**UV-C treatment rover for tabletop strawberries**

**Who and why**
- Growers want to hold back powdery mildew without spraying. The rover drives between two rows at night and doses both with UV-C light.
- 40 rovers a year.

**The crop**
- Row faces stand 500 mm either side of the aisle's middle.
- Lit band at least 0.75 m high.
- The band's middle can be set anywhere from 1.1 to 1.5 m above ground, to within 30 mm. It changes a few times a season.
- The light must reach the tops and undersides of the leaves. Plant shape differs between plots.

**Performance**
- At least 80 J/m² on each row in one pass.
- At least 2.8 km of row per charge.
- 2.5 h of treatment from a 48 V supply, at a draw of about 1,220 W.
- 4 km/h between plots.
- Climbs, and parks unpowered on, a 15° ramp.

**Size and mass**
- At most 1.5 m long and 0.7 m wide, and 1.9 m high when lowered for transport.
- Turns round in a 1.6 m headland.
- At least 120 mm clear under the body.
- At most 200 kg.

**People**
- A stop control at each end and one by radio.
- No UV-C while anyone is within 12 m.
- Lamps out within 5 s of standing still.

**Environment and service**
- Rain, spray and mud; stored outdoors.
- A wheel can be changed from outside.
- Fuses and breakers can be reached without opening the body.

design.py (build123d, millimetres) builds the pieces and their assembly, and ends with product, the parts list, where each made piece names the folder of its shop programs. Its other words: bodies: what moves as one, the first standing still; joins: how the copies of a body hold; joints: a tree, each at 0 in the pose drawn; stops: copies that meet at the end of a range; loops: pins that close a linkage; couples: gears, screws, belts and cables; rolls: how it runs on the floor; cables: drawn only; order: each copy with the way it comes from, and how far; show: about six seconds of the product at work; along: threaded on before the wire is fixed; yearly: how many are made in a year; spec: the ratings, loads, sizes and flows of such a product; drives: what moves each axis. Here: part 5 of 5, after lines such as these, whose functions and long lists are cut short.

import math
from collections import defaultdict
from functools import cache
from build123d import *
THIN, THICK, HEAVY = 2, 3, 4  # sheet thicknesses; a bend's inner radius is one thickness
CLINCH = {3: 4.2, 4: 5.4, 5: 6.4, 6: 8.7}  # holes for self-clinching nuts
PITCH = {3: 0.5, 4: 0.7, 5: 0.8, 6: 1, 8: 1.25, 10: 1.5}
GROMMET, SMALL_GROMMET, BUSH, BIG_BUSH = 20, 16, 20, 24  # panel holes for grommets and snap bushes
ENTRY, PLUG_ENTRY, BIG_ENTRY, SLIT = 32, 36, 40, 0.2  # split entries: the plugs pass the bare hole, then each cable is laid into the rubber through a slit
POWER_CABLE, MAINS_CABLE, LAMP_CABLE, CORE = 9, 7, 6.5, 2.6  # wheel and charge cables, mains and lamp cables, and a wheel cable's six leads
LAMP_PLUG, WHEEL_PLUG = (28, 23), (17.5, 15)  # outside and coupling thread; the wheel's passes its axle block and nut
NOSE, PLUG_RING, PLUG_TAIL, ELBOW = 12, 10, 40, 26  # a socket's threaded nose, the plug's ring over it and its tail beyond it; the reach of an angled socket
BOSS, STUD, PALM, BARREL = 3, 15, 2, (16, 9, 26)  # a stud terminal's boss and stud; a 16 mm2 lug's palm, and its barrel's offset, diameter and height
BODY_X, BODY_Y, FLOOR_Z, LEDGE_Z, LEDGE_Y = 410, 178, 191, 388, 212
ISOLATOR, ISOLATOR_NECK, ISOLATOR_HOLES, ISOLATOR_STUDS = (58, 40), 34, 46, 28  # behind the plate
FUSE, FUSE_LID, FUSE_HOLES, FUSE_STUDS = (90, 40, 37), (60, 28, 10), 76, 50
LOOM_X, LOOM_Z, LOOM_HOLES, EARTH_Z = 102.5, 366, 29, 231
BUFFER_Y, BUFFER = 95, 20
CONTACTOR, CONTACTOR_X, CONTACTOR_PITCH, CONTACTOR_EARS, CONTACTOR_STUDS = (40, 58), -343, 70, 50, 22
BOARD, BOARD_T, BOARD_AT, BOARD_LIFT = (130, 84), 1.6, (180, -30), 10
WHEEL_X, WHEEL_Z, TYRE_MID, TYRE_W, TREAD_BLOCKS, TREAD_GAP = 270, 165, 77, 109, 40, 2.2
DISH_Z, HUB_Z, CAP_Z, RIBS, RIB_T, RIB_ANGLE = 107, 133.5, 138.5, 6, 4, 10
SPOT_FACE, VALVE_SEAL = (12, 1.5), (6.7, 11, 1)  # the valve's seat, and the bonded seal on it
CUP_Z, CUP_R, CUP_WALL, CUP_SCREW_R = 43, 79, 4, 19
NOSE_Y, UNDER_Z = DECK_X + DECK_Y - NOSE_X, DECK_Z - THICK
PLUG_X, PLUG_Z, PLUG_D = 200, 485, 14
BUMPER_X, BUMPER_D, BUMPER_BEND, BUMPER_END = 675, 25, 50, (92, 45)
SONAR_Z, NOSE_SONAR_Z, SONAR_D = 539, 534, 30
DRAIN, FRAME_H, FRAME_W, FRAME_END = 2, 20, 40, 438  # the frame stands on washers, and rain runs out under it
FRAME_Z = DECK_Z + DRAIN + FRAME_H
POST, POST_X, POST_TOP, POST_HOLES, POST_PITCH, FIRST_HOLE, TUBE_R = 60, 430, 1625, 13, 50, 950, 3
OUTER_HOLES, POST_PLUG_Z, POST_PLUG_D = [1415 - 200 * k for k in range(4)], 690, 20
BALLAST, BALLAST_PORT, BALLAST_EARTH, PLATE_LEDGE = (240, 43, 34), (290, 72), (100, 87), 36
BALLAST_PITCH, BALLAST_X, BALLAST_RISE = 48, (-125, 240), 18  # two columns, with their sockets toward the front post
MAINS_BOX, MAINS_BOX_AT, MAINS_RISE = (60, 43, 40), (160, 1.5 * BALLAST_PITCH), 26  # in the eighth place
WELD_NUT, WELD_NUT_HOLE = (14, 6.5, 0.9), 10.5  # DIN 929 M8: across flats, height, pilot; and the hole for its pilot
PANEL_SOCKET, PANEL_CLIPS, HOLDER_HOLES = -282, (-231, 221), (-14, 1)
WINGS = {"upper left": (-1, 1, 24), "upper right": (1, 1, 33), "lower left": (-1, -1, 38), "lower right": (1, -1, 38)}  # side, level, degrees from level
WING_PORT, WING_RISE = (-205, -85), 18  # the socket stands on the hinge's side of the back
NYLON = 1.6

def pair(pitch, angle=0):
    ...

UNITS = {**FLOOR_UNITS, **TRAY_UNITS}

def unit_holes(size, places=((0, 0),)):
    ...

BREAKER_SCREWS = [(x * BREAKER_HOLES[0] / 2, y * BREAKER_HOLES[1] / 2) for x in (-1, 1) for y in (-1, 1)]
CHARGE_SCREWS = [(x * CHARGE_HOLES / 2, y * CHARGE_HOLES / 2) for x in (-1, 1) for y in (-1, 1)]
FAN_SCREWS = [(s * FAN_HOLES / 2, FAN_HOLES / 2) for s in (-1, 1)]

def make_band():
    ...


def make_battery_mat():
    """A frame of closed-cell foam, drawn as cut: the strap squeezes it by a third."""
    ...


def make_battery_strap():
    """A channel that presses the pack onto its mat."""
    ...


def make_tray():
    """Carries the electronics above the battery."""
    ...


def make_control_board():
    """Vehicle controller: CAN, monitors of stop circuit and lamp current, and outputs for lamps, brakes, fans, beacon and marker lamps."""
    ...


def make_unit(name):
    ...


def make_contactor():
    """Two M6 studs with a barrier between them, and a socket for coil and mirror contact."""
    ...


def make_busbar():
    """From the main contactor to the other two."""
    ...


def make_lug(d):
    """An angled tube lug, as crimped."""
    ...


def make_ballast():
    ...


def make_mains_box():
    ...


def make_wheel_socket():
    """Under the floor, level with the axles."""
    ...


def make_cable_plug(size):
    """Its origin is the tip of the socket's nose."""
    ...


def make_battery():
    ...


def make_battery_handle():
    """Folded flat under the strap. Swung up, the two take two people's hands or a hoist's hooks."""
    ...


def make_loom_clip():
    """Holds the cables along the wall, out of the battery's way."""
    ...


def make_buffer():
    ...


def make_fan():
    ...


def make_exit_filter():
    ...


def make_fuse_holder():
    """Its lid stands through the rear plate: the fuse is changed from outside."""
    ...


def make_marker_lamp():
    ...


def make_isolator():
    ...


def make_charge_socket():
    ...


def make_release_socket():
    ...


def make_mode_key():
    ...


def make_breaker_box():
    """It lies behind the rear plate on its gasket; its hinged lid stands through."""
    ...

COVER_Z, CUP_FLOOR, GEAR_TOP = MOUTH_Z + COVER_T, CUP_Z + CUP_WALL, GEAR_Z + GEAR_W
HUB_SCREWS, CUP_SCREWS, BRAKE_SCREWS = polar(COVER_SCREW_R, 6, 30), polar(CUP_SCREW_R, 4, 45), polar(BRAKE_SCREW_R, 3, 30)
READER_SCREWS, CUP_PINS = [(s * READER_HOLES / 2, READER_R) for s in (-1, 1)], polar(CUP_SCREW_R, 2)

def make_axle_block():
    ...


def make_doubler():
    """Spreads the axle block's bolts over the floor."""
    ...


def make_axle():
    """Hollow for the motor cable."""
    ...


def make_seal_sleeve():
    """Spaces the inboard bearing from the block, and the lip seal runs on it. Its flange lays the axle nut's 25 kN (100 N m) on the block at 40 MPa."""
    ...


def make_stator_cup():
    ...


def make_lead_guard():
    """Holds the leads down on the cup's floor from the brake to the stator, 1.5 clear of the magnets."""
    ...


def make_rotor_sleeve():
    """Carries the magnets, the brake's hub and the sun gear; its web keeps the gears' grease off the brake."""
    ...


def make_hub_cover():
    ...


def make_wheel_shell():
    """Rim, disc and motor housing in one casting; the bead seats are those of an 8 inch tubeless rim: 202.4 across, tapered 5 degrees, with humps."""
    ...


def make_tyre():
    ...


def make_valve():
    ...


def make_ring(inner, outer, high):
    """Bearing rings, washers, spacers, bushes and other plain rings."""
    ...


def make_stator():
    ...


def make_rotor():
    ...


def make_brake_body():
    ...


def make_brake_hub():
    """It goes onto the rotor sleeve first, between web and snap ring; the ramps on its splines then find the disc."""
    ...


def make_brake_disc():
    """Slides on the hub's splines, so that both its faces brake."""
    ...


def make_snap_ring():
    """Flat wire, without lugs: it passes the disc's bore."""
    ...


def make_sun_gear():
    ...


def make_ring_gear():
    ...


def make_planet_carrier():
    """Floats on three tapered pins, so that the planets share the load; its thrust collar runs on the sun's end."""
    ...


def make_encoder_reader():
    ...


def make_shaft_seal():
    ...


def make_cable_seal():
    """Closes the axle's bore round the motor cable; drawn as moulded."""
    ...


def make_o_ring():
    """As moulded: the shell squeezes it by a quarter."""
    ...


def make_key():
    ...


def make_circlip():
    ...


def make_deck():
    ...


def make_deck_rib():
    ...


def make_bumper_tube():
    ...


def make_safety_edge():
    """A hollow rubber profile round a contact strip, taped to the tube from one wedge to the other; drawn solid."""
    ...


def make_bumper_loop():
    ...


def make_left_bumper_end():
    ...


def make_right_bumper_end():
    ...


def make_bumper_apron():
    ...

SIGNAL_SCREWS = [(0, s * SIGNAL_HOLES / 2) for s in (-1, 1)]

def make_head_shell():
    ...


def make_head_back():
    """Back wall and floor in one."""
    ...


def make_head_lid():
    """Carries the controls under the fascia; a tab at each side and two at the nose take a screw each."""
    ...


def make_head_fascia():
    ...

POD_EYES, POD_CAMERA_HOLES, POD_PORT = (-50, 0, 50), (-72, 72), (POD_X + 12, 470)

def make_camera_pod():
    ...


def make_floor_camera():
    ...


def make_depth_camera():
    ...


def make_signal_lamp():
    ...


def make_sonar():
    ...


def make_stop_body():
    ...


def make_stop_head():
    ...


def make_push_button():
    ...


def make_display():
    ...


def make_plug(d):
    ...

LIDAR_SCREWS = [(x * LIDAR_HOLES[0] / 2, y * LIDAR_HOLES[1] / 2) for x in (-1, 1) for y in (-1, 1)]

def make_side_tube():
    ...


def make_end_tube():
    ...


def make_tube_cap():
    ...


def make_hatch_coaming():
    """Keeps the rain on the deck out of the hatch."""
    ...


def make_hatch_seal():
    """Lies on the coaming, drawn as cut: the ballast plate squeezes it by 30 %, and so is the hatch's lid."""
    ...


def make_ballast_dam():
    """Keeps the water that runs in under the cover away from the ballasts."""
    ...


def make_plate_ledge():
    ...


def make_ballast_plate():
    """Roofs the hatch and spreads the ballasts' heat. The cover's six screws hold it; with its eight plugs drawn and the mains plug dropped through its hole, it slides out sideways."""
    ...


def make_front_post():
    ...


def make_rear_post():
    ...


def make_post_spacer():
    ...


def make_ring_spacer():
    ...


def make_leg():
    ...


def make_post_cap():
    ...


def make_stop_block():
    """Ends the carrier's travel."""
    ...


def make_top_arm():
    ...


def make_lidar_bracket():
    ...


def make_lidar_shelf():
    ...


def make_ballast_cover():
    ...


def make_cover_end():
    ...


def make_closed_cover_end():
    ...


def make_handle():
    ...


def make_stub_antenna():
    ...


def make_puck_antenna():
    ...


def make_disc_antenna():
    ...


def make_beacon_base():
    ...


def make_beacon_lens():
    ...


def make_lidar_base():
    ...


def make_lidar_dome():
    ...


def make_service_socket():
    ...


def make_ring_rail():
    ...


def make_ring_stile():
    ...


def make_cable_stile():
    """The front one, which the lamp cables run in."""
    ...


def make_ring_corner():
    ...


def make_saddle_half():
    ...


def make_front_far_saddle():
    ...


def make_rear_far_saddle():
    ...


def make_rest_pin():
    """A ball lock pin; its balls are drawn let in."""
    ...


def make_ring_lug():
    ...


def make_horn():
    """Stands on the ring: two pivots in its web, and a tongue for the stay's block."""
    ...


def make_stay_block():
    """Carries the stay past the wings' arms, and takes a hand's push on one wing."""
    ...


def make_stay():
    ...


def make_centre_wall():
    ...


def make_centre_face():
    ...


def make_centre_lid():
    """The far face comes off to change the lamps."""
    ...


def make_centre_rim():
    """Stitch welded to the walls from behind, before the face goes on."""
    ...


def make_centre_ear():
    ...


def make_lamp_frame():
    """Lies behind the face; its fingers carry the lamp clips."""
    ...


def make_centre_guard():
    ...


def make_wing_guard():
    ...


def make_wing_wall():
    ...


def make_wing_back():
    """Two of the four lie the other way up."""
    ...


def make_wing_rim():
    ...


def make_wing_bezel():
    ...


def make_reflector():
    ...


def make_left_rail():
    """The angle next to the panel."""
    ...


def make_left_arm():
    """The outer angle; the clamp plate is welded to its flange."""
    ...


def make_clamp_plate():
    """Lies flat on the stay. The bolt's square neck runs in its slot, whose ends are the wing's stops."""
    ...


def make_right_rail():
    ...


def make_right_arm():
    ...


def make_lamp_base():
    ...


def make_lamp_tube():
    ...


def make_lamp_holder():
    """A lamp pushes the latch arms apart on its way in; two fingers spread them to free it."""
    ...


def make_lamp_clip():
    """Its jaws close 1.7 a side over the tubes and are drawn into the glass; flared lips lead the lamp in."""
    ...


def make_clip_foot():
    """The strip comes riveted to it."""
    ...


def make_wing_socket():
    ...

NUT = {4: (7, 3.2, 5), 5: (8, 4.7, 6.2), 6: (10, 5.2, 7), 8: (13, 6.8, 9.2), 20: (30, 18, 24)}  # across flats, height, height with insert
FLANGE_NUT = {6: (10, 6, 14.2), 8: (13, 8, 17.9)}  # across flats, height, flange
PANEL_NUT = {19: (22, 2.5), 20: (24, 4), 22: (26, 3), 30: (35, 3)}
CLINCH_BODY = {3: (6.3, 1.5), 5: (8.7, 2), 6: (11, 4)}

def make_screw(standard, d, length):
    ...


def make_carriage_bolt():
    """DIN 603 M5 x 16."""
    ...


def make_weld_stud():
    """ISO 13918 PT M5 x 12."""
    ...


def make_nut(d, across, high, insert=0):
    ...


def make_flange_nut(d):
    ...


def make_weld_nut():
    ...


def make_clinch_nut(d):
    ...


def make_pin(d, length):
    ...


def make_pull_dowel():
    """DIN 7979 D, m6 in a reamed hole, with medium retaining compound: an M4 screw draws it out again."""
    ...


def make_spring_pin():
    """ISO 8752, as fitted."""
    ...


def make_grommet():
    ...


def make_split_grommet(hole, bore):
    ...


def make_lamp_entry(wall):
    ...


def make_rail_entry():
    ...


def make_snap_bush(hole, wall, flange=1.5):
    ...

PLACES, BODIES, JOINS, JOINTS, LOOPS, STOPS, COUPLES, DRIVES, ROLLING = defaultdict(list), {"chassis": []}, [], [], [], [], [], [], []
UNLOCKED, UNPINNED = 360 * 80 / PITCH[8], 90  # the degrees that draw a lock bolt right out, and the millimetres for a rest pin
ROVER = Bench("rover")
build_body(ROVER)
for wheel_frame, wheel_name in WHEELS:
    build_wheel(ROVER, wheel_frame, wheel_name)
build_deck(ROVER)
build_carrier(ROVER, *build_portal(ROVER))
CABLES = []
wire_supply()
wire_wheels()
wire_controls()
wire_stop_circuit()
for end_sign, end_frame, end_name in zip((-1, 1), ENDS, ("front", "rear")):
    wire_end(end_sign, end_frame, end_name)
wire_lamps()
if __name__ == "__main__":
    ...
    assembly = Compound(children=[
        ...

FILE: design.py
        *[place * make_marker_lamp() for place in PLACES["Marker lamp"]],  # Marker lamp
        *[place * make_nut(8, 13, 4) for place in PLACES["Thin nut M8"]],  # Thin nut M8
        *[place * make_wheel_socket() for place in PLACES["Wheel socket"]],  # Wheel socket
        *[place * make_nut(20, *PANEL_NUT[20]) for place in PLACES["Panel nut M20"]],  # Panel nut M20
        *[place * make_axle_block() for place in PLACES["Axle block"]],  # Axle block
        *[place * make_doubler() for place in PLACES["Doubler"]],  # Doubler
        *[place * make_screw("ISO4762", 10, 25) for place in PLACES["Cap screw M10x25"]],  # Cap screw M10x25
        *[place * make_unit("Motor driver") for place in PLACES["Motor driver"]],  # Motor driver
        *[place * make_contactor() for place in PLACES["Contactor"]],  # Contactor
        *[place * make_busbar() for place in PLACES["Busbar"]],  # Busbar
        *[place * make_lug(6) for place in PLACES["Cable lug M6"]],  # Cable lug M6
        *[place * make_lug(8) for place in PLACES["Cable lug M8"]],  # Cable lug M8
        *[place * make_flange_nut(6) for place in PLACES["Terminal nut M6"]],  # Terminal nut M6
        *[place * make_flange_nut(8) for place in PLACES["Terminal nut M8"]],  # Terminal nut M8
        *[place * make_unit("Precharge unit") for place in PLACES["Precharge unit"]],  # Precharge unit
        *[place * make_unit("Converter") for place in PLACES["Converter"]],  # Converter
        *[place * make_screw("ISO7380", 4, 10) for place in PLACES["Screw M4x10"]],  # Screw M4x10
        *[place * make_isolator() for place in PLACES["Isolator"]],  # Isolator
        *[place * make_nut(22, *PANEL_NUT[22]) for place in PLACES["Panel nut M22"]],  # Panel nut M22
        *[place * make_charge_socket() for place in PLACES["Charge socket"]],  # Charge socket
        *[place * make_mode_key() for place in PLACES["Mode key"]],  # Mode key
        *[place * make_release_socket() for place in PLACES["Release socket"]],  # Release socket
        *[place * make_breaker_box() for place in PLACES["Breaker box"]],  # Breaker box
        *[place * make_fuse_holder() for place in PLACES["Fuse holder"]],  # Fuse holder
        *[place * make_loom_clip() for place in PLACES["Loom clip"]],  # Loom clip
        *[place * make_nut(4, *NUT[4]) for place in PLACES["Lock nut M4"]],  # Lock nut M4
        *[place * make_battery_mat() for place in PLACES["Battery mat"]],  # Battery mat
        *[place * make_battery() for place in PLACES["Battery"]],  # Battery
        *[place * make_battery_handle() for place in PLACES["Battery handle"]],  # Battery handle
        *[place * make_battery_strap() for place in PLACES["Battery strap"]],  # Battery strap
        *[place * make_screw("ISO7380", 6, 16) for place in PLACES["Screw M6x16"]],  # Screw M6x16
        *[place * make_buffer() for place in PLACES["Tray buffer"]],  # Tray buffer
        *[place * make_tray() for place in PLACES["Tray"]],  # Tray
        *[place * make_ring(3, CLINCH[3], BOARD_LIFT) for place in PLACES["Standoff"]],  # Standoff
        *[place * make_unit("Inverter") for place in PLACES["Inverter"]],  # Inverter
        *[place * make_unit("Computer") for place in PLACES["Computer"]],  # Computer
        *[place * make_unit("Router") for place in PLACES["Router"]],  # Router
        *[place * make_unit("GNSS receiver") for place in PLACES["GNSS receiver"]],  # GNSS receiver
        *[place * make_unit("Inertial unit") for place in PLACES["Inertial unit"]],  # Inertial unit
        *[place * make_unit("Safety relay") for place in PLACES["Safety relay"]],  # Safety relay
        *[place * make_unit("Radio stop") for place in PLACES["Radio stop"]],  # Radio stop
        *[place * make_unit("Lamp relay") for place in PLACES["Lamp relay"]],  # Lamp relay
        *[place * make_control_board() for place in PLACES["Control board"]],  # Control board
        *[place * make_screw("ISO7380", 3, 6) for place in PLACES["Screw M3x6"]],  # Screw M3x6
        *[place * make_screw("ISO7380", 6, 8) for place in PLACES["Screw M6x8"]],  # Screw M6x8
        *[place * make_band() for place in PLACES["Band"]],  # Band
        *[place * make_clinch_nut(5) for place in PLACES["Clinch nut M5"]],  # Clinch nut M5
        *[place * make_fan() for place in PLACES["Filter fan"]],  # Filter fan
        *[place * make_exit_filter() for place in PLACES["Exit filter"]],  # Exit filter
        *[place * make_screw("ISO7380", 5, 10) for place in PLACES["Screw M5x10"]],  # Screw M5x10
        *[place * make_axle() for place in PLACES["Axle"]],  # Axle
        *[place * make_stator_cup() for place in PLACES["Stator cup"]],  # Stator cup
        *[place * make_encoder_reader() for place in PLACES["Encoder reader"]],  # Encoder reader
        *[place * make_lead_guard() for place in PLACES["Lead guard"]],  # Lead guard
        *[place * make_screw("ISO7380", 3, 12) for place in PLACES["Screw M3x12"]],  # Screw M3x12
        *[place * make_screw("ISO7380", 3, 8) for place in PLACES["Screw M3x8"]],  # Screw M3x8
        *[place * make_screw("ISO4762", 5, 12) for place in PLACES["Cap screw M5x12"]],  # Cap screw M5x12
        *[place * make_spring_pin() for place in PLACES["Cup pin"]],  # Cup pin
        *[place * make_brake_body() for place in PLACES["Brake body"]],  # Brake body
        *[place * make_brake_hub() for place in PLACES["Brake hub"]],  # Brake hub
        *[place * make_brake_disc() for place in PLACES["Brake disc"]],  # Brake disc
        *[place * make_snap_ring() for place in PLACES["Snap ring"]],  # Snap ring
        *[place * make_stator() for place in PLACES["Stator"]],  # Stator
        *[place * make_rotor_sleeve() for place in PLACES["Rotor sleeve"]],  # Rotor sleeve
        *[place * make_rotor() for place in PLACES["Rotor"]],  # Rotor
        *[place * make_ring(20, 23.8, 7) for place in PLACES["Rotor bearing inner"]],  # Rotor bearing inner
        *[place * make_ring(24.3, 32, 7) for place in PLACES["Rotor bearing outer"]],  # Rotor bearing outer
        *[place * make_circlip() for place in PLACES["Circlip"]],  # Circlip
        *[place * make_sun_gear() for place in PLACES["Sun gear"]],  # Sun gear
        *[place * make_planet_carrier() for place in PLACES["Planet carrier"]],  # Planet carrier
        *[place * make_ring_gear() for place in PLACES["Ring gear"]],  # Ring gear
        *[place * make_pull_dowel() for place in PLACES["Ring dowel"]],  # Ring dowel
        *[place * make_wheel_shell() for place in PLACES["Wheel shell"]],  # Wheel shell
        *[place * make_ring(17, 22.8, 10) for place in PLACES["Outer bearing inner"]],  # Outer bearing inner
        *[place * make_ring(23.3, 35, 10) for place in PLACES["Outer bearing outer"]],  # Outer bearing outer
        *[place * make_valve() for place in PLACES["Valve"]],  # Valve
        *[place * make_ring(*VALVE_SEAL) for place in PLACES["Valve seal"]],  # Valve seal
        *[place * make_o_ring() for place in PLACES["Cover O-ring"]],  # Cover O-ring
        *[place * make_hub_cover() for place in PLACES["Hub cover"]],  # Hub cover
        *[place * make_ring(25, 33.6, 15) for place in PLACES["Inner bearing inner"]],  # Inner bearing inner
        *[place * make_ring(34.2, 52, 15) for place in PLACES["Inner bearing outer"]],  # Inner bearing outer
        *[place * make_shaft_seal() for place in PLACES["Shaft seal"]],  # Shaft seal
        *[place * make_ring(90.1, 110, 4) for place in PLACES["Encoder ring"]],  # Encoder ring
        *[place * make_screw("ISO4762", 5, 16) for place in PLACES["Cap screw M5x16"]],  # Cap screw M5x16
        *[place * make_seal_sleeve() for place in PLACES["Seal sleeve"]],  # Seal sleeve
        *[place * make_cable_seal() for place in PLACES["Cable seal"]],  # Cable seal

        *[place * make_key() for place in PLACES["Axle key"]],  # Axle key
        *[place * make_tyre() for place in PLACES["Tyre"]],  # Tyre
        *[place * make_ring(21, 37, 3) for place in PLACES["Axle washer"]],  # Axle washer
        *[place * make_nut(20, *NUT[20]) for place in PLACES["Axle nut"]],  # Axle nut
        *[place * make_cable_plug(WHEEL_PLUG) for place in PLACES["Wheel plug"]],  # Wheel plug
        *[place * make_deck() for place in PLACES["Deck"]],  # Deck
        *[place * make_deck_rib() for place in PLACES["Deck rib"]],  # Deck rib
        *[place * make_hatch_coaming() for place in PLACES["Hatch coaming"]],  # Hatch coaming
        *[place * make_hatch_seal() for place in PLACES["Hatch seal"]],  # Hatch seal
        *[place * make_snap_bush(BIG_BUSH, THICK) for place in PLACES["Large snap bush"]],  # Large snap bush
        *[place * make_plug(PLUG_D) for place in PLACES["Skirt plug"]],  # Skirt plug
        *[place * make_bumper_tube() for place in PLACES["Bumper tube"]],  # Bumper tube
        *[place * make_left_bumper_end() for place in PLACES["Left bumper end"]],  # Left bumper end
        *[place * make_right_bumper_end() for place in PLACES["Right bumper end"]],  # Right bumper end
        *[place * make_bumper_apron() for place in PLACES["Bumper apron"]],  # Bumper apron
        *[place * make_bumper_loop() for place in PLACES["Bumper loop"]],  # Bumper loop
        *[place * make_safety_edge() for place in PLACES["Safety edge"]],  # Safety edge
        *[place * make_camera_pod() for place in PLACES["Camera pod"]],  # Camera pod
        *[place * make_floor_camera() for place in PLACES["Floor camera"]],  # Floor camera
        *[place * make_screw("TAPPING", 4.2, 13) for place in PLACES["Pod screw"]],  # Pod screw
        *[place * make_head_shell() for place in PLACES["Head shell"]],  # Head shell
        *[place * make_head_back() for place in PLACES["Head back"]],  # Head back
        *[place * make_pin(4, 10) for place in PLACES["Stud M4x10"]],  # Stud M4x10
        *[place * make_sonar() for place in PLACES["Sonar"]],  # Sonar
        *[place * make_sonar() for place in PLACES["Safety sonar"]],  # Safety sonar
        *[place * make_nut(30, *PANEL_NUT[30]) for place in PLACES["Panel nut M30"]],  # Panel nut M30
        *[place * make_depth_camera() for place in PLACES["Depth camera"]],  # Depth camera
        *[place * make_signal_lamp() for place in PLACES["Signal lamp"]],  # Signal lamp
        *[place * make_screw("ISO7380", 3, 6) for place in PLACES["Black screw M3x6"]],  # Black screw M3x6
        *[place * make_head_lid() for place in PLACES["Head lid"]],  # Head lid
        *[place * make_clinch_nut(3) for place in PLACES["Clinch nut M3"]],  # Clinch nut M3
        *[place * make_head_fascia() for place in PLACES["Head fascia"]],  # Head fascia
        *[place * make_display() for place in PLACES["Display"]],  # Display
        *[place * make_stop_body() for place in PLACES["Stop button"]],  # Stop button
        *[place * make_stop_head() for place in PLACES["Stop mushroom"]],  # Stop mushroom
        *[place * make_push_button() for place in PLACES["Push button"]],  # Push button
        *[place * make_nut(19, *PANEL_NUT[19]) for place in PLACES["Panel nut M19"]],  # Panel nut M19
        *[place * make_side_tube() for place in PLACES["Side tube"]],  # Side tube
        *[place * make_end_tube() for place in PLACES["End tube"]],  # End tube
        *[place * make_plate_ledge() for place in PLACES["Plate ledge"]],  # Plate ledge
        *[place * make_tube_cap() for place in PLACES["Tube cap"]],  # Tube cap
        *[place * make_front_post() for place in PLACES["Front post"]],  # Front post
        *[place * make_leg() for place in PLACES["Leg"]],  # Leg
        *[place * make_post_cap() for place in PLACES["Post cap"]],  # Post cap
        *[place * make_top_arm() for place in PLACES["Top arm"]],  # Top arm
        *[place * make_lidar_bracket() for place in PLACES["Lidar bracket"]],  # Lidar bracket
        *[place * make_stop_block() for place in PLACES["Stop block"]],  # Stop block
        *[place * make_rear_post() for place in PLACES["Rear post"]],  # Rear post
        *[place * make_snap_bush(BUSH, THICK) for place in PLACES["Snap bush"]],  # Snap bush
        *[place * make_plug(POST_PLUG_D) for place in PLACES["Post plug"]],  # Post plug
        *[place * make_post_spacer() for place in PLACES["Post spacer"]],  # Post spacer
        *[place * make_weld_stud() for place in PLACES["Weld stud"]],  # Weld stud
        *[place * make_split_grommet(SMALL_GROMMET, 4) for place in PLACES["Small grommet"]],  # Small grommet
        *[place * make_lamp_entry(THICK) for place in PLACES["Post entry"]],  # Post entry
        *[place * make_ring(8.4, 24, DRAIN) for place in PLACES["Frame washer"]],  # Frame washer
        *[place * make_beacon_base() for place in PLACES["Beacon base"]],  # Beacon base
        *[place * make_beacon_lens() for place in PLACES["Beacon lens"]],  # Beacon lens
        *[place * make_puck_antenna() for place in PLACES["Puck antenna"]],  # Puck antenna
        *[place * make_puck_antenna() for place in PLACES["Radio stop antenna"]],  # Radio stop antenna
        *[place * make_stub_antenna() for place in PLACES["Stub antenna"]],  # Stub antenna
        *[place * make_disc_antenna() for place in PLACES["Disc antenna"]],  # Disc antenna
        *[place * make_nut(12, 18, 6) for place in PLACES["Aerial nut"]],  # Aerial nut
        *[place * make_service_socket() for place in PLACES["Service socket"]],  # Service socket
        *[place * make_screw("ISO7380", 3, 8) for place in PLACES["Black screw M3x8"]],  # Black screw M3x8
        *[place * make_lidar_shelf() for place in PLACES["Lidar shelf"]],  # Lidar shelf
        *[place * make_lidar_base() for place in PLACES["Lidar base"]],  # Lidar base
        *[place * make_lidar_dome() for place in PLACES["Lidar dome"]],  # Lidar dome
        *[place * make_ring(6.4, 12, 1.6) for place in PLACES["Washer M6"]],  # Washer M6
        *[place * make_snap_bush(BIG_BUSH, FRAME_Z - UNDER_Z, 3) for place in PLACES["Long snap bush"]],  # Long snap bush
        *[place * make_ballast_plate() for place in PLACES["Ballast plate"]],  # Ballast plate
        *[place * make_ballast_dam() for place in PLACES["Ballast dam"]],  # Ballast dam
        *[place * make_ballast() for place in PLACES["Ballast"]],  # Ballast
        *[place * make_mains_box() for place in PLACES["Mains box"]],  # Mains box
        *[place * make_split_grommet(PLUG_ENTRY, MAINS_CABLE) for place in PLACES["Mains entry"]],  # Mains entry
        *[place * make_cable_plug(LAMP_PLUG) for place in PLACES["Ballast plug"]],  # Ballast plug
        *[place * make_cable_plug(LAMP_PLUG) for place in PLACES["Mains plug"]],  # Mains plug
        *[place * make_ballast_cover() for place in PLACES["Ballast cover"]],  # Ballast cover
        *[place * make_cover_end() for place in PLACES["Cover end"]],  # Cover end
        *[place * make_closed_cover_end() for place in PLACES["Closed cover end"]],  # Closed cover end
        *[place * make_handle() for place in PLACES["Handle"]],  # Handle
        *[place * make_screw("ISO4762", 5, 12) for place in PLACES["Black cap screw M5x12"]],  # Black cap screw M5x12
        *[place * make_ring_rail() for place in PLACES["Ring rail"]],  # Ring rail
        *[place * make_ring_corner() for place in PLACES["Ring corner"]],  # Ring corner
        *[place * make_ring_stile() for place in PLACES["Ring stile"]],  # Ring stile
        *[place * make_cable_stile() for place in PLACES["Cable stile"]],  # Cable stile
        *[place * make_ring_spacer() for place in PLACES["Ring spacer"]],  # Ring spacer
        *[place * make_ring_lug() for place in PLACES["Ring lug"]],  # Ring lug
        *[place * make_horn() for place in PLACES["Horn"]],  # Horn
        *[place * make_grommet() for place in PLACES["Grommet"]],  # Grommet
        *[place * make_rail_entry() for place in PLACES["Rail entry"]],  # Rail entry
        *[place * make_lamp_entry(THIN) for place in PLACES["Ring entry"]],  # Ring entry
        *[place * make_wing_wall() for place in PLACES["Wing wall"]],  # Wing wall
        *[place * make_wing_back() for place in PLACES["Wing back"]],  # Wing back
        *[place * make_wing_rim() for place in PLACES["Wing rim"]],  # Wing rim
        *[place * make_wing_socket() for place in PLACES["Wing socket"]],  # Wing socket
        *[place * make_cable_plug(LAMP_PLUG) for place in PLACES["Wing plug"]],  # Wing plug
        *[place * make_reflector() for place in PLACES["Reflector"]],  # Reflector
        *[place * make_lamp_holder() for place in PLACES["Lamp holder"]],  # Lamp holder
        *[place * make_lamp_clip() for place in PLACES["Lamp clip"]],  # Lamp clip
        *[place * make_clip_foot() for place in PLACES["Clip foot"]],  # Clip foot
        *[place * make_lamp_base() for place in PLACES["Lamp base"]],  # Lamp base
        *[place * make_lamp_tube() for place in PLACES["Lamp tube"]],  # Lamp tube
        *[place * make_wing_bezel() for place in PLACES["Wing bezel"]],  # Wing bezel
        *[place * make_wing_guard() for place in PLACES["Wing guard"]],  # Wing guard
        *[place * make_left_rail() for place in PLACES["Left rail"]],  # Left rail
        *[place * make_carriage_bolt() for place in PLACES["Clamp bolt"]],  # Clamp bolt
        *[place * make_left_arm() for place in PLACES["Left arm"]],  # Left arm
        *[place * make_clamp_plate() for place in PLACES["Clamp plate"]],  # Clamp plate
        *[place * make_right_rail() for place in PLACES["Right rail"]],  # Right rail
        *[place * make_right_arm() for place in PLACES["Right arm"]],  # Right arm
        *[place * make_ring(8.4, 16, NYLON) for place in PLACES["Pivot washer"]],  # Pivot washer
        *[place * make_screw("ISO7380", 8, 25) for place in PLACES["Pivot bolt"]],  # Pivot bolt
        *[place * make_nut(8, *NUT[8]) for place in PLACES["Lock nut M8"]],  # Lock nut M8
        *[place * make_stay_block() for place in PLACES["Stay block"]],  # Stay block
        *[place * make_stay() for place in PLACES["Stay"]],  # Stay
        *[place * make_screw("ISO7380", 5, 40) for place in PLACES["Screw M5x40"]],  # Screw M5x40
        *[place * make_ring(5.3, 10, 1) for place in PLACES["Washer M5"]],  # Washer M5
        *[place * make_nut(5, *NUT[5]) for place in PLACES["Lock nut M5"]],  # Lock nut M5
        *[place * make_saddle_half() for place in PLACES["Saddle half"]],  # Saddle half
        *[place * make_front_far_saddle() for place in PLACES["Front far saddle"]],  # Front far saddle
        *[place * make_rear_far_saddle() for place in PLACES["Rear far saddle"]],  # Rear far saddle
        *[place * make_rest_pin() for place in PLACES["Rest pin"]],  # Rest pin
        *[place * make_weld_nut() for place in PLACES["Weld nut M8"]],  # Weld nut M8
        *[place * make_ring(8.4, 16, 1.6) for place in PLACES["Washer M8"]],  # Washer M8
        *[place * make_screw("ISO4762", 8, 80) for place in PLACES["Black cap screw M8x80"]],  # Black cap screw M8x80
        *[place * make_centre_rim() for place in PLACES["Centre rim"]],  # Centre rim
        *[place * make_centre_wall() for place in PLACES["Centre wall"]],  # Centre wall
        *[place * make_centre_face() for place in PLACES["Centre face"]],  # Centre face
        *[place * make_centre_ear() for place in PLACES["Centre ear"]],  # Centre ear
        *[place * make_lamp_frame() for place in PLACES["Lamp frame"]],  # Lamp frame
        *[place * make_centre_lid() for place in PLACES["Centre lid"]],  # Centre lid
        *[place * make_centre_guard() for place in PLACES["Centre guard"]],  # Centre guard
        *[place * make_nut(6, *NUT[6]) for place in PLACES["Lock nut M6"]],  # Lock nut M6
    ])

# ---------------------------------------------------------------- pieces
YELLOW, CREAM, BLACK = "#e9b23e paint", "#f0ebd2 paint", "#2f2f30 paint"
SHEET_AL, TUBE_AL, BAR_AL, STEEL, STAINLESS = "aluminium 5052-H32", "aluminium 6063-T6", "aluminium 6061-T6", "mild steel S235", "stainless steel 304"
MADE = [
    (STEEL, YELLOW, ["Tub", "Front plate", "Rear plate", "Bulkhead", "Floor rib", "Sill", "Battery guide", "Saddle half", "Front far saddle", "Rear far saddle"]),
    (STEEL, BLACK, ["Bumper tube", "Bumper loop", "Bumper apron", "Left bumper end", "Right bumper end"]),
    (STEEL, "zinc steel", ["Doubler", "Battery strap", "Post spacer", "Ring spacer"]),
    (SHEET_AL, YELLOW, ["Deck", "Deck rib", "Head shell", "Head back", "Head lid", "Tube cap", "Plate ledge", "Ballast plate", "Post cap", "Stop block", "Top arm", "Lidar bracket", "Lidar shelf", "Ballast cover", "Cover end",
                        "Closed cover end", "Ring lug", "Horn", "Lamp frame", "Left rail", "Right rail", "Left arm", "Right arm", "Clamp plate"]),
    (SHEET_AL, CREAM, ["Centre wall", "Centre face", "Centre lid", "Centre rim", "Centre ear", "Wing wall", "Wing back", "Wing rim", "Wing bezel", "Stay"]),
    (SHEET_AL, BLACK, ["Band"]),
    (SHEET_AL, "aluminium", ["Tray"]),
    ("aluminium 1050-H14", "polished aluminium", ["Reflector"]),
    (TUBE_AL, YELLOW, ["Side tube", "End tube", "Front post", "Rear post", "Leg", "Ring rail", "Ring stile", "Cable stile", "Ring corner"]),
    (BAR_AL, "aluminium", ["Axle block", "Stator cup", "Rotor sleeve"]),
    (BAR_AL, BLACK, ["Hub cover"]),
    (BAR_AL, YELLOW, ["Stay block"]),
    ("aluminium A356", BLACK, ["Wheel shell"]),
    ("alloy steel 42CrMo4", "blackened steel", ["Axle"]),
    ("stainless steel 420", "stainless steel", ["Seal sleeve"]),
    (STAINLESS, "stainless steel", ["Handle", "Centre guard", "Wing guard"]),
    ("copper", "tin", ["Busbar"]),
    ("rubber EPDM", "black rubber", ["Hatch coaming", "Ballast dam"]),
    ("foam", "black rubber", ["Battery mat", "Hatch seal"]),
    ("acrylic", "#1c1c1e plastic", ["Head fascia"]),
    ("PA12", "#38383a plastic", ["Camera pod", "Lead guard"]),
    ("FR4", "green", ["Control board"]),
]
STANDARD = {
    **{f"Screw M{size}": f"ISO7380 M{size}" for size in ("3x6", "3x8", "3x12", "4x10", "5x10", "5x40", "6x8", "6x16")},
    **{f"Cap screw M{size}": f"ISO4762 M{size}" for size in ("5x12", "5x16", "10x25")},
    **{f"Lock nut M{d}": f"ISO10511 M{d}" for d in (4, 5, 6, 8)},
    **{f"Clinch nut M{d}": f"CLINCH M{d}" for d in CLINCH_BODY},
    **{f"{name} bearing {ring}": f"BEARING {size}" for name, size in (("Inner", 6205), ("Outer", 6003), ("Rotor", 6804)) for ring in ("inner", "outer")},
    "Pivot bolt": "ISO7380 M8x25", "Pivot washer": "NYLON M8", "Washer M5": "ISO7089 M5", "Washer M6": "ISO7089 M6", "Washer M8": "ISO7089 M8", "Pod screw": "TAPPING 4.2x13", "Stud M4x10": "STUD M4x10", "Standoff": "STANDOFF M3x10",
    "Thin nut M8": "ISO4035 M8", "Aerial nut": "ISO4035 M12x1", "Axle nut": "ISO10511 M20x1.5", "Axle washer": "ISO7089 M20", "Cover O-ring": "ORING 165x2",
}
BLACKENED = {"Black screw M3x6": "ISO7380 M3x6", "Black screw M3x8": "ISO7380 M3x8", "Black cap screw M5x12": "ISO4762 M5x12", "Black cap screw M8x80": "ISO4762 M8x80"}


def threads(d, start, end, spots=((0, 0),), pitch=None, male=False):
    return [{"male": male, "d": d, "pitch": pitch or PITCH[d], "from": [x, y, start], "to": [x, y, end]} for x, y in spots]


def studs(d, face, way, spots):
    return threads(d, face + way * BOSS, face + way * (BOSS + STUD), spots, male=True)


def nose_thread(plug, reach, rise):
    return [{"male": True, "d": plug[1], "pitch": 1, "from": [NOSE - reach, 0, rise], "to": [-reach, 0, rise]}]


def plug_thread(plug):
    return threads(plug[1], -PLUG_RING, 0.5, pitch=1)


def bought(name, material, finish, grams, tapped_holes=None, **more):
    return {"bought": name, "material": material, "finish": finish, "grams": grams, **({"threads": tapped_holes} if tapped_holes else {}), **more}


MOTOR = "frameless hub motor set 150 x 25, potted, Hall and connection board at the seat end, 48 V, 17 A, 9 N m, 25 N m peak"
GEAR_SET = "planetary gear set 5:1, module 1.25, 24/36/96 teeth, hollow sun with drive dogs, greased for life, 100 N m"
BRAKE = "spring-applied hollow-shaft holding brake 10 N m, 24 V, 18 W, 86 x 32, with splined hub"
ENCODER = "axial magnetic encoder ring 110 x 90 and reader, 5 V, 40960 steps"
LAMP = "UV-C twin-tube lamp 55 W, 17 W at 254 nm, ozone free, 2G11, 535 long"
CLIP = "spring clip for twin-tube lamps, riveted to its M3 foot"
PACK = "lithium iron phosphate battery 48 V, 80 Ah, with two folding handles, protection board, thermistor and a separate charge port, fused 40 A and dead without a charger"
STOP_BUTTON = "emergency stop button 22 mm, 40 mm head, twist release, 2 NC, with yellow disc"
BEACON, SCANNER = "amber LED beacon 24 V, 3 W", "360 degree dome lidar 24 V, 7 W, Ethernet"
AERIAL_THREAD, SOCKET_THREAD = threads(12, 0, -12, pitch=1, male=True), threads(20, 0, -16, pitch=1.5, male=True)
PANEL_THREAD, SONAR_THREAD = threads(22, 0, -14, pitch=1.5, male=True), threads(SONAR_D, 0, -28, pitch=1.5, male=True)
BOUGHT = {
    **{name: bought(rating, "aluminium", finish, grams, threads(4, 0, 10, unit_holes(size))) for name, (rating, size, grams, finish, _) in UNITS.items()},
    "Contactor": bought("sealed DC contactor 100 A, M6 studs, 24 V coil, with mirror contact", "PBT", "dark grey plastic", 190, threads(4, 0, 10, pair(CONTACTOR_EARS, 90)) + studs(6, CONTACTOR[1], 1, pair(CONTACTOR_STUDS))),
    **{f"Cable lug M{d}": bought(f"angled tube cable lug 16 mm2, M{d}, tinned", "copper", "tin", grams) for d, grams in ((6, 11), (8, 13))},
    **{f"Terminal nut M{d}": bought(f"serrated flange nut M{d}, class 8, zinc plated, DIN 6923", "steel", "zinc steel", grams, threads(d, 0, FLANGE_NUT[d][1])) for d, grams in ((6, 3.3), (8, 7))},
    "Ballast": bought("potted electronic UV ballast 230 V, 2 x 55 W, IP65, with a keyed M23 lamp socket, for up to 5 m of lamp cable", "aluminium", "white paint", 520,
                      threads(4, 0, 10, unit_holes(BALLAST)) + nose_thread(LAMP_PLUG, BALLAST[0] / 2 + NOSE, BALLAST_RISE)),
    "Mains box": bought("junction box IP65, 250 V, 16 A, with a keyed M23 inlet, 2 poles and earth", "aluminium", "grey paint", 150, threads(4, 0, 10, unit_holes(MAINS_BOX)) + nose_thread(LAMP_PLUG, MAINS_BOX[0] / 2 + NOSE, MAINS_RISE)),
    "Battery": bought(PACK, "steel", "#23456e paint", 31000),
    "Battery handle": bought(PACK, "steel", "zinc steel", 90),
    "Loom clip": bought("screw-on cable holder, channel 17 x 19, with two M4 inserts", "PA6", "black plastic", 18, threads(4, 0, 10, pair(LOOM_HOLES))),
    "Fuse holder": bought("bolt-down fuse 80 A, 58 V, in a sealed through-panel holder with lid, M6 studs", "PBT", "black plastic", 150, threads(4, 0, -10, pair(FUSE_HOLES)) + studs(6, -FUSE[2], -1, pair(FUSE_STUDS))),
    "Isolator": bought("key isolator switch 100 A, 58 V, M8 studs, with panel gasket", "PA6", "nickel", 220, threads(5, 0, -10, pair(ISOLATOR_HOLES, 90)) + studs(8, -ISOLATOR[1], -1, pair(ISOLATOR_STUDS, 90))),
    "Charge socket": bought("flanged charge socket 60 V, 40 A, two poles for 6 mm2 and pilot contacts, with gasket and cap", "PA6", "black plastic", 110, threads(4, 0, -10, CHARGE_SCREWS)),
    "Release socket": bought("keyed socket 24 V, 5 A, with cap", "PA6", "black plastic", 35, PANEL_THREAD),
    "Mode key": bought("panel key switch 22 mm, 3 positions, maintained, 24 V, 6 A", "zinc", "nickel", 70, PANEL_THREAD),
    "Breaker box": bought("breaker box IP65 with hinged lid: 230 V 10 A with 30 mA residual current trip; 58 V 32 A and 15 A; 24 V 7.5 A and 4 A", "PC", "grey plastic", 1000, threads(4, 0, -10, BREAKER_SCREWS)),
    "Filter fan": bought("axial filter fan 80 x 80 x 25, 24 V, 2.4 W, with M4 inserts", "PBT", "black plastic", 90, threads(4, 0, 10, FAN_SCREWS)),
    "Exit filter": bought("exit filter 80 x 80 with mat and M4 inserts", "PBT", "black plastic", 30, threads(4, 0, 10, FAN_SCREWS)),
    "Marker lamp": bought("LED marker lamp 24 V, 1 W", "PC", "#48484a plastic", 40, threads(8, 0, -12, male=True)),
    "Tray buffer": bought("rubber buffer mount 20 x 20 M6, stud 10 mm and tapped hole", "steel and rubber", "black rubber", 19, threads(6, 0, -10, male=True) + threads(6, BUFFER, BUFFER - 8)),
    "Grommet": bought("snap-in grommet with a tapered lip, 20 mm hole, bore 15", "rubber", "black rubber", 1, flexible=True),
    "Small grommet": bought("slit snap-in grommet with a tapered lip, 16 mm hole, bore 4", "rubber", "black rubber", 1, flexible=True),
    **{name: bought(f"split snap-in sealing cable entry with strain relief, {hole} mm hole, {wall} mm panel, for {cables}", "rubber EPDM", "black rubber", grams, flexible=True) for name, hole, wall, cables, grams in (
        ("Cable entry", ENTRY, THIN, "one 5 mm and four 4 mm cables", 6), ("Head entry", ENTRY, THIN, "one 5 mm and five 4 mm cables", 6), ("Mains entry", PLUG_ENTRY, THICK, "one 7 mm cable", 8),
        ("Rail entry", PLUG_ENTRY, THIN, "two 6.5 mm cables", 8), ("Post entry", BIG_ENTRY, THICK, "seven 6.5 mm cables", 10), ("Ring entry", BIG_ENTRY, THIN, "seven 6.5 mm cables", 9))},
    "Drain valve": bought("snap-in duckbill drain valve, 10 mm hole", "silicone", "black rubber", 0.6, flexible=True),
    "Snap bush": bought("split snap bush, 20 mm hole, 3 mm panel, bore 17", "PA6", "black plastic", 1, flexible=True),
    "Large snap bush": bought("split snap bush, 24 mm hole, 3 mm panel, bore 21", "PA6", "black plastic", 1, flexible=True),
    "Long snap bush": bought("split snap bush, 24 mm hole, 25 mm long, bore 21", "PA6", "black plastic", 3, flexible=True),
    "Wing socket": bought("keyed angled panel socket M23 on an M20 stem, 8 pins and earth, 500 V, 5 A, IP67", "zinc", "nickel", 70, SOCKET_THREAD + nose_thread(LAMP_PLUG, ELBOW, WING_RISE)),
    **{name: bought(f"keyed cable plug M23 with coupling ring and cord grip, {poles}, IP67", "PA6", "black plastic", 40, plug_thread(LAMP_PLUG))
       for name, poles in (("Wing plug", "8 sleeves and earth, 500 V, 5 A"), ("Ballast plug", "8 pins and earth, 500 V, 5 A"), ("Mains plug", "2 sleeves and earth, 250 V, 16 A"))},
    "Wheel socket": bought("keyed angled hub motor socket on an M20 stem with sealing ring, 3 x 35 A and 9 signal poles, 60 V, IP67, with leads", "zinc", "nickel", 80, SOCKET_THREAD + nose_thread(WHEEL_PLUG, ELBOW, FLOOR_Z - WHEEL_Z)),
    "Wheel plug": bought("keyed overmoulded hub motor plug with screw ring, 3 x 35 A and 9 signal poles, 60 V, IP67", "PA6", "black plastic", 20, plug_thread(WHEEL_PLUG)),
    "Safety edge": bought("self-adhesive safety edge 25 x 10 for round tube, four-wire contact strip, 24 V, IP67", "rubber EPDM", "black rubber", 160),
    "Valve seal": bought("bonded seal M6, 6.7 x 11 x 1, nitrile, 400 bar", "steel", "zinc steel", 0.4),
    "Snap ring": bought("flat wire snap ring SW 40 for shafts, 1.5 thick, groove 38.5 x 1.6", "spring steel", "blackened steel", 3.3, flexible=True),
    "Cable seal": bought("single cable seal, 12 mm bore, for 9 mm cable", "silicone", "grey plastic", 1),
    "Frame washer": bought("large or penny washer ISO7093 M8, 24 x 2, stainless", STAINLESS, "stainless steel", 6),
    "Tyre": bought("tubeless pneumatic tyre 13 x 4.30-8, block tread", "rubber", "black rubber", 1900),
    "Valve": bought("screw-in tubeless valve M6, with cap", "brass", "black plastic", 8, threads(6, 0, -8, male=True)),
    "Stator": bought(MOTOR, "laminated silicon steel and copper", "copper", 1594),
    "Rotor": bought(MOTOR, "steel ring with neodymium magnets", "nickel", 603),
    "Sun gear": bought(GEAR_SET, "steel", "steel", 60),
    "Planet carrier": bought(GEAR_SET, "steel", "steel", 620),
    "Ring gear": bought(GEAR_SET, "steel", "blackened steel", 630),
    "Brake body": bought(BRAKE, "steel", "zinc steel", 590, threads(4, CUP_FLOOR, CUP_FLOOR + 9, BRAKE_SCREWS)),
    "Brake hub": bought(BRAKE, "steel", "blackened steel", 60),
    "Brake disc": bought(BRAKE, "steel with friction linings", "blackened steel", 60),
    "Encoder reader": bought(ENCODER, "zinc", "zinc", 12, threads(3, CUP_Z, CUP_Z - 6, READER_SCREWS)),
    "Encoder ring": bought(ENCODER, "steel", "blackened steel", 60),
    "Shaft seal": bought("rotary shaft seal 30 x 47 x 7, type AS, nbr", "rubber", "black rubber", 16),
    "Ring dowel": bought("pull dowel DIN 7979 D 6 x 12, hardened", "steel", "bright steel", 2.1),
    "Cup pin": bought("slotted spring pin ISO 8752 6 x 12, heavy duty, 26.04 kN", "spring steel", "blackened steel", 1.6),
    "Axle key": bought("parallel key DIN6885 A 8 x 7 x 32, steel C45", "steel C45", "bright steel", 13),
    "Circlip": bought("shaft circlip DIN 471 20 x 1.2, groove 19 x 1.3", "spring steel", "blackened steel", 1.3, flexible=True),
    "Skirt plug": bought("ribbed blanking plug 14", "LDPE", "grey plastic", 1),
    "Post plug": bought("ribbed blanking plug 20", "LDPE", "black plastic", 2),
    "Sonar": bought("ultrasonic sensor M30, 24 V, 1 W", "PBT", "#1c1c1e plastic", 45, SONAR_THREAD),
    "Safety sonar": bought("safety ultrasonic sensor M30, two safe outputs, two switchable fields, range 2.5 m, 24 V, 1 W", "PBT", "#1c1c1e plastic", 50, SONAR_THREAD),
    "Depth camera": bought("stereo depth camera, 5 V, 3 W", "aluminium", "#9a9a9c plastic", 190),
    "Floor camera": bought("stereo floor camera, 5 V, 2 W", "aluminium", "black plastic", 120, threads(3, 0, -7, [(y, 0) for y in POD_CAMERA_HOLES])),
    "Signal lamp": bought("LED signal lamp 24 V, 2 W, smoked lens", "PC", "#242426 plastic", 30, threads(3, -THIN, -THIN - 7, SIGNAL_SCREWS)),
    "Display": bought("4.3 inch display with sensor and lamp ports, CAN, 24 V, 2 W", "glass", "#c9cacb plastic", 110),
    "Stop button": bought(STOP_BUTTON, "PA6", "#e3cf17 plastic", 45, PANEL_THREAD),
    "Stop mushroom": bought(STOP_BUTTON, "PA6", "#b0200f plastic", 14),
    "Push button": bought("sealed stainless push button 19 mm, short body, momentary, 24 V, 2 A", "stainless steel", "stainless steel", 20, threads(19, 0, -22, pitch=1, male=True)),
    **{f"Panel nut M{d}": bought(f"hex lock nut M{d}x{pitch}", "brass", "nickel", grams, threads(d, 0, PANEL_NUT[d][1], pitch=pitch)) for d, pitch, grams in ((19, 1, 2.9), (20, 1.5, 6), (22, 1.5, 5), (30, 1.5, 8))},
    "Stub antenna": bought("4G and Wi-Fi stub antenna, M12 stud", "ASA", "black plastic", 45, AERIAL_THREAD),
    "Puck antenna": bought("GNSS puck antenna, M12 stud", "ASA", "black plastic", 60, AERIAL_THREAD),
    "Radio stop antenna": bought("868 MHz puck antenna, M12 stud", "ASA", "black plastic", 60, AERIAL_THREAD),
    "Disc antenna": bought("RTK survey GNSS antenna on its stalk, M12 stud", "ASA", "black plastic", 380, AERIAL_THREAD),
    "Beacon base": bought(BEACON, "PA6", "black plastic", 80, AERIAL_THREAD),
    "Beacon lens": bought(BEACON, "PC", "#c2410c plastic", 25),
    "Lidar base": bought(SCANNER, "aluminium", "#4a4a4c paint", 230, threads(3, 0, 6, LIDAR_SCREWS)),
    "Lidar dome": bought(SCANNER, "PC", "#0f2f2e plastic", 35),
    "Service socket": bought("Ethernet service socket with sprung cap", "PA6", "black plastic", 25),
    "Lamp base": bought(LAMP, "PBT", "white plastic", 30),
    "Lamp tube": bought(LAMP, "glass", "clear", 105),
    "Lamp holder": bought("latching lamp holder 2G11, 500 V, 2 A", "PBT", "white plastic", 30, threads(3, 0, 8, [(x, 0) for x in HOLDER_HOLES])),
    "Lamp clip": bought(CLIP, "stainless spring steel 301", "stainless steel", 2.5, flexible=True),
    "Clip foot": bought(CLIP, "aluminium", "aluminium", 3.5, threads(3, 0, 9)),
    "Clamp bolt": bought("carriage bolt M5 x 16, DIN 603, stainless", STAINLESS, "stainless steel", 3.9, threads(5, -4.3, -16, male=True)),
    "Rest pin": bought("ball lock pin 8 x 60, T handle on a steel collar 12 x 8, 28 kN double shear", "steel", "blackened steel", 45),
    "Weld stud": bought("weld stud M5 x 12, ISO 13918 PT, aluminium", "aluminium", "aluminium", 0.7, threads(5, 1, 12, male=True)),
    "Weld nut M8": bought("hexagon weld nut DIN 929 M8, plain", "mild steel S235", YELLOW, 6, threads(8, -WELD_NUT[2], WELD_NUT[1])),
}

product = {
    "name": "UV-C treatment rover",
    "yearly": 40,
    "pieces": {
        **{name: {"folder": name.lower().replace(" ", "_"), "material": material, "finish": finish} for material, finish, names in MADE for name in names},
        **{name: {"bought": size, **({"finish": "stainless steel"} if size.startswith("ISO7380") else {})} for name, size in STANDARD.items()},
        **{name: {"bought": size, "finish": "blackened steel"} for name, size in BLACKENED.items()},
        **BOUGHT,
    },
    "bodies": BODIES,
    "joins": JOINS,
    "joints": JOINTS,
    "stops": STOPS,
    "loops": LOOPS,
    "couples": COUPLES,
    "drives": DRIVES,
    "rolls": {"along": [-1, 0, 0], "wheels": ROLLING},

    # Rails. The main fuse and the breakers of all branches lie on the rear plate, and are changed or reset from outside.
    #   48 V, 80 A (26 A at work): battery, fuse, isolator, main contactor, 16 mm2 with lugs on studs; by the busbar to the drive contactor (16 mm2 to the front driver, 10 mm2 on to the rear one)
    #     and the lamp contactor (inverter, 16 mm2). The precharge unit bridges each of the last two for 1 s before it closes (2.5 A at most). Black returns go to the battery's minus.
    #   Charging, 54.5 V, 30 A: socket, 32 A breaker, 2 x 6 mm2 to the battery's own fused charge port. The socket's pilot contact opens the stop circuit.
    #   24 V, 15 A (8.4 A at work): the converter, fed from the isolator through a 15 A breaker. Behind a 7.5 A breaker, the control board's plugs feed computer, router, receiver, safety relay,
    #     the drivers' logic and the head units with 5.4 A; a 4 A breaker feeds the four brakes with 3 A.
    #   230 V, 8.7 A (4 A at work): inverter, 10 A breaker with residual current trip, lamp relay, mains plug and box, seven twin ballasts, 14 x 55 W.
    #   Earth (green): the tub's stud to the inverter, to the front post's stud, and from there along the loop to the ring's; the mains lead's third core to the ballasts and their plate's stud,
    #     with the cover clamped on masked faces; each lamp cable's to its panel's stud.
    #   Lamps 910 W with their losses, drives 100 W, brakes 72 W, the rest 140 W: four fifths of the battery last 2.5 h.
    # Dose: of 238 W of UV-C some 85 W leave the panels, and 33 W reach each row 1 m high and 500 from the middle. That is 90 J/m2 at the treating speed of 1.3 km/h, and 3.2 km to a charge;
    #   rows at 750 get 25 W, and want 1.0 km/h.
    # Drives: each wheel has one 9 mm hybrid cable through its axle, with three phases of 2.5 mm2 (17 A, 35 A peak), Hall, brake and encoder leads. It plugs in under the floor, so that a wheel
    #   comes off with one nut and one plug. The drivers follow the control board over CAN (blue), which also reaches battery, inertial unit and computer.
    # Emergency stop (yellow): both buttons, the radio stop (also when a gate's transmitter trips, or a transmitter is out of range), the charge pilot, or a mirror contact that disagrees.
    #   The safety relay drops all three contactors, two in series for drives and for lamps, and cuts the brakes' 24 V, so that they close. Each head's first push button resets it,
    #   over a third pair in the yellow cable; a welded contactor bars the reset.
    # Protective stop: it takes the drivers' torque off and closes the brakes, leaves the contactors in, and ends by itself 2 s after the way is clear. The safety relay has speed and direction
    #   from the four encoders and heeds the leading end only, so the rover can always back away. There it heeds
    #     the safety sonar: 0.35 m up to 0.56 m/s (stopping way 0.12 m), the most that it allows unattended, and 0.8 m above that, while the transmitter's hold-to-run button is held;
    #     the computer's "way clear", from floor camera, depth camera and lidar, which cover both wheel tracks down to the ground, under and beside the sonar's beam;
    #     the safety edge on the bumper, at any speed, and at both ends in a turn on the spot.
    #   Under 0.1 m/s, which it stops from within the edge's give, the sonars are muted: it creeps past posts and turns in its own 1.4 m. Hold-to-run overrides sonar and computer at that speed.
    # Mode key: at "drive" the lamp contactor stays open. At "treat" it closes on the board's request and a start from the radio transmitter, after 20 s of beacon, and only while the computer
    #   gives "no one near": no person within 15 m (0.06 W/m2) in the two lidars' full circle or the cameras. Both of the computer's signals toggle on two wires, so that a hung computer stops
    #   drives and lamps; they are not safety rated, and the gates keep people out. A reset on the rover never lights the lamps.
    #   At "push" all contactors are open, and the brakes alone hang on the release socket, for a 24 V pack from outside.
    # Safety relay, 37 of 40 inputs: buttons 4, sonars 4, edges 4, key 4, computer 4, radio stop 2, hold-to-run 2, start 1, pilot 2, mirror contacts 6, resets 2, board 2; and the four encoders.
    #   10 of 12 outputs: contactors 3, precharge 2, torque off 2, brakes 1, the sonars' field 1, monitor 1.
    # Board outputs: lamp relay (off after 3 s at rest), two fans, beacon and four marker lamps in two pairs, all low side; lamp and brake requests to the safety relay, high side, so that
    #   a broken or grounded wire asks for nothing. The board reads the relay's monitor and the lamp relay's current monitor, and drops the lamp request if current flows unasked.
    # Sensors: side sonars, signal lamps and the other push buttons plug into their head's display; the four cameras go to the computer; lidars (powered over Ethernet), service socket and stub aerials
    #   to the router; the disc (position) and the front puck (heading) to the GNSS receiver; the rear puck to the radio stop. All are ready-made leads, whose plugs pass the split entries' holes.
    # Lamps: each ballast has a plug and a 6.5 mm PTFE cable of eight cores and earth up the front post, round the service loop and through the ring to a wing's plug, or with ferrules to the push-in
    #   holders of two lamps in the centre panel. Entries grip the bundle at both ends of the loop. The cables are drawn through the ring and the post before the panels are hung.
    # Service: with the lower wings at their least tilt, cover and ballast plate slide out by six screws and eight plugs, and open the way to tray and filters. For the battery the carrier goes up
    #   two steps, and the tray is unplugged and lifted out.
    "cables": CABLES,
    "order": ROVER.steps,
    "show": [
        {"move": {joint["name"]: UNLOCKED for joint in JOINTS if joint["type"] == "screw"}, "seconds": 0.5},
        {"move": {"carrier height": 3 * POST_PITCH}, "seconds": 1},
        {"move": {joint["name"]: 0 for joint in JOINTS if joint["type"] == "screw"}, "seconds": 0.5},
        {"move": {f"{name} wing": (48 if height > 0 else 28) - tilt for name, (_, height, tilt) in WINGS.items()}, "seconds": 1},
        {"light": True, "seconds": 0.3},
        {"move": {"roll": 1000}, "seconds": 2.7, "steady": True},
    ],
    "spec": {"size": [2 * BUMPER_X, 2 * (BODY_Y + CAP_Z), 1720], "grams": 170000, "volts": 48, "watts": 1220, "run_hours": 2.5},
}
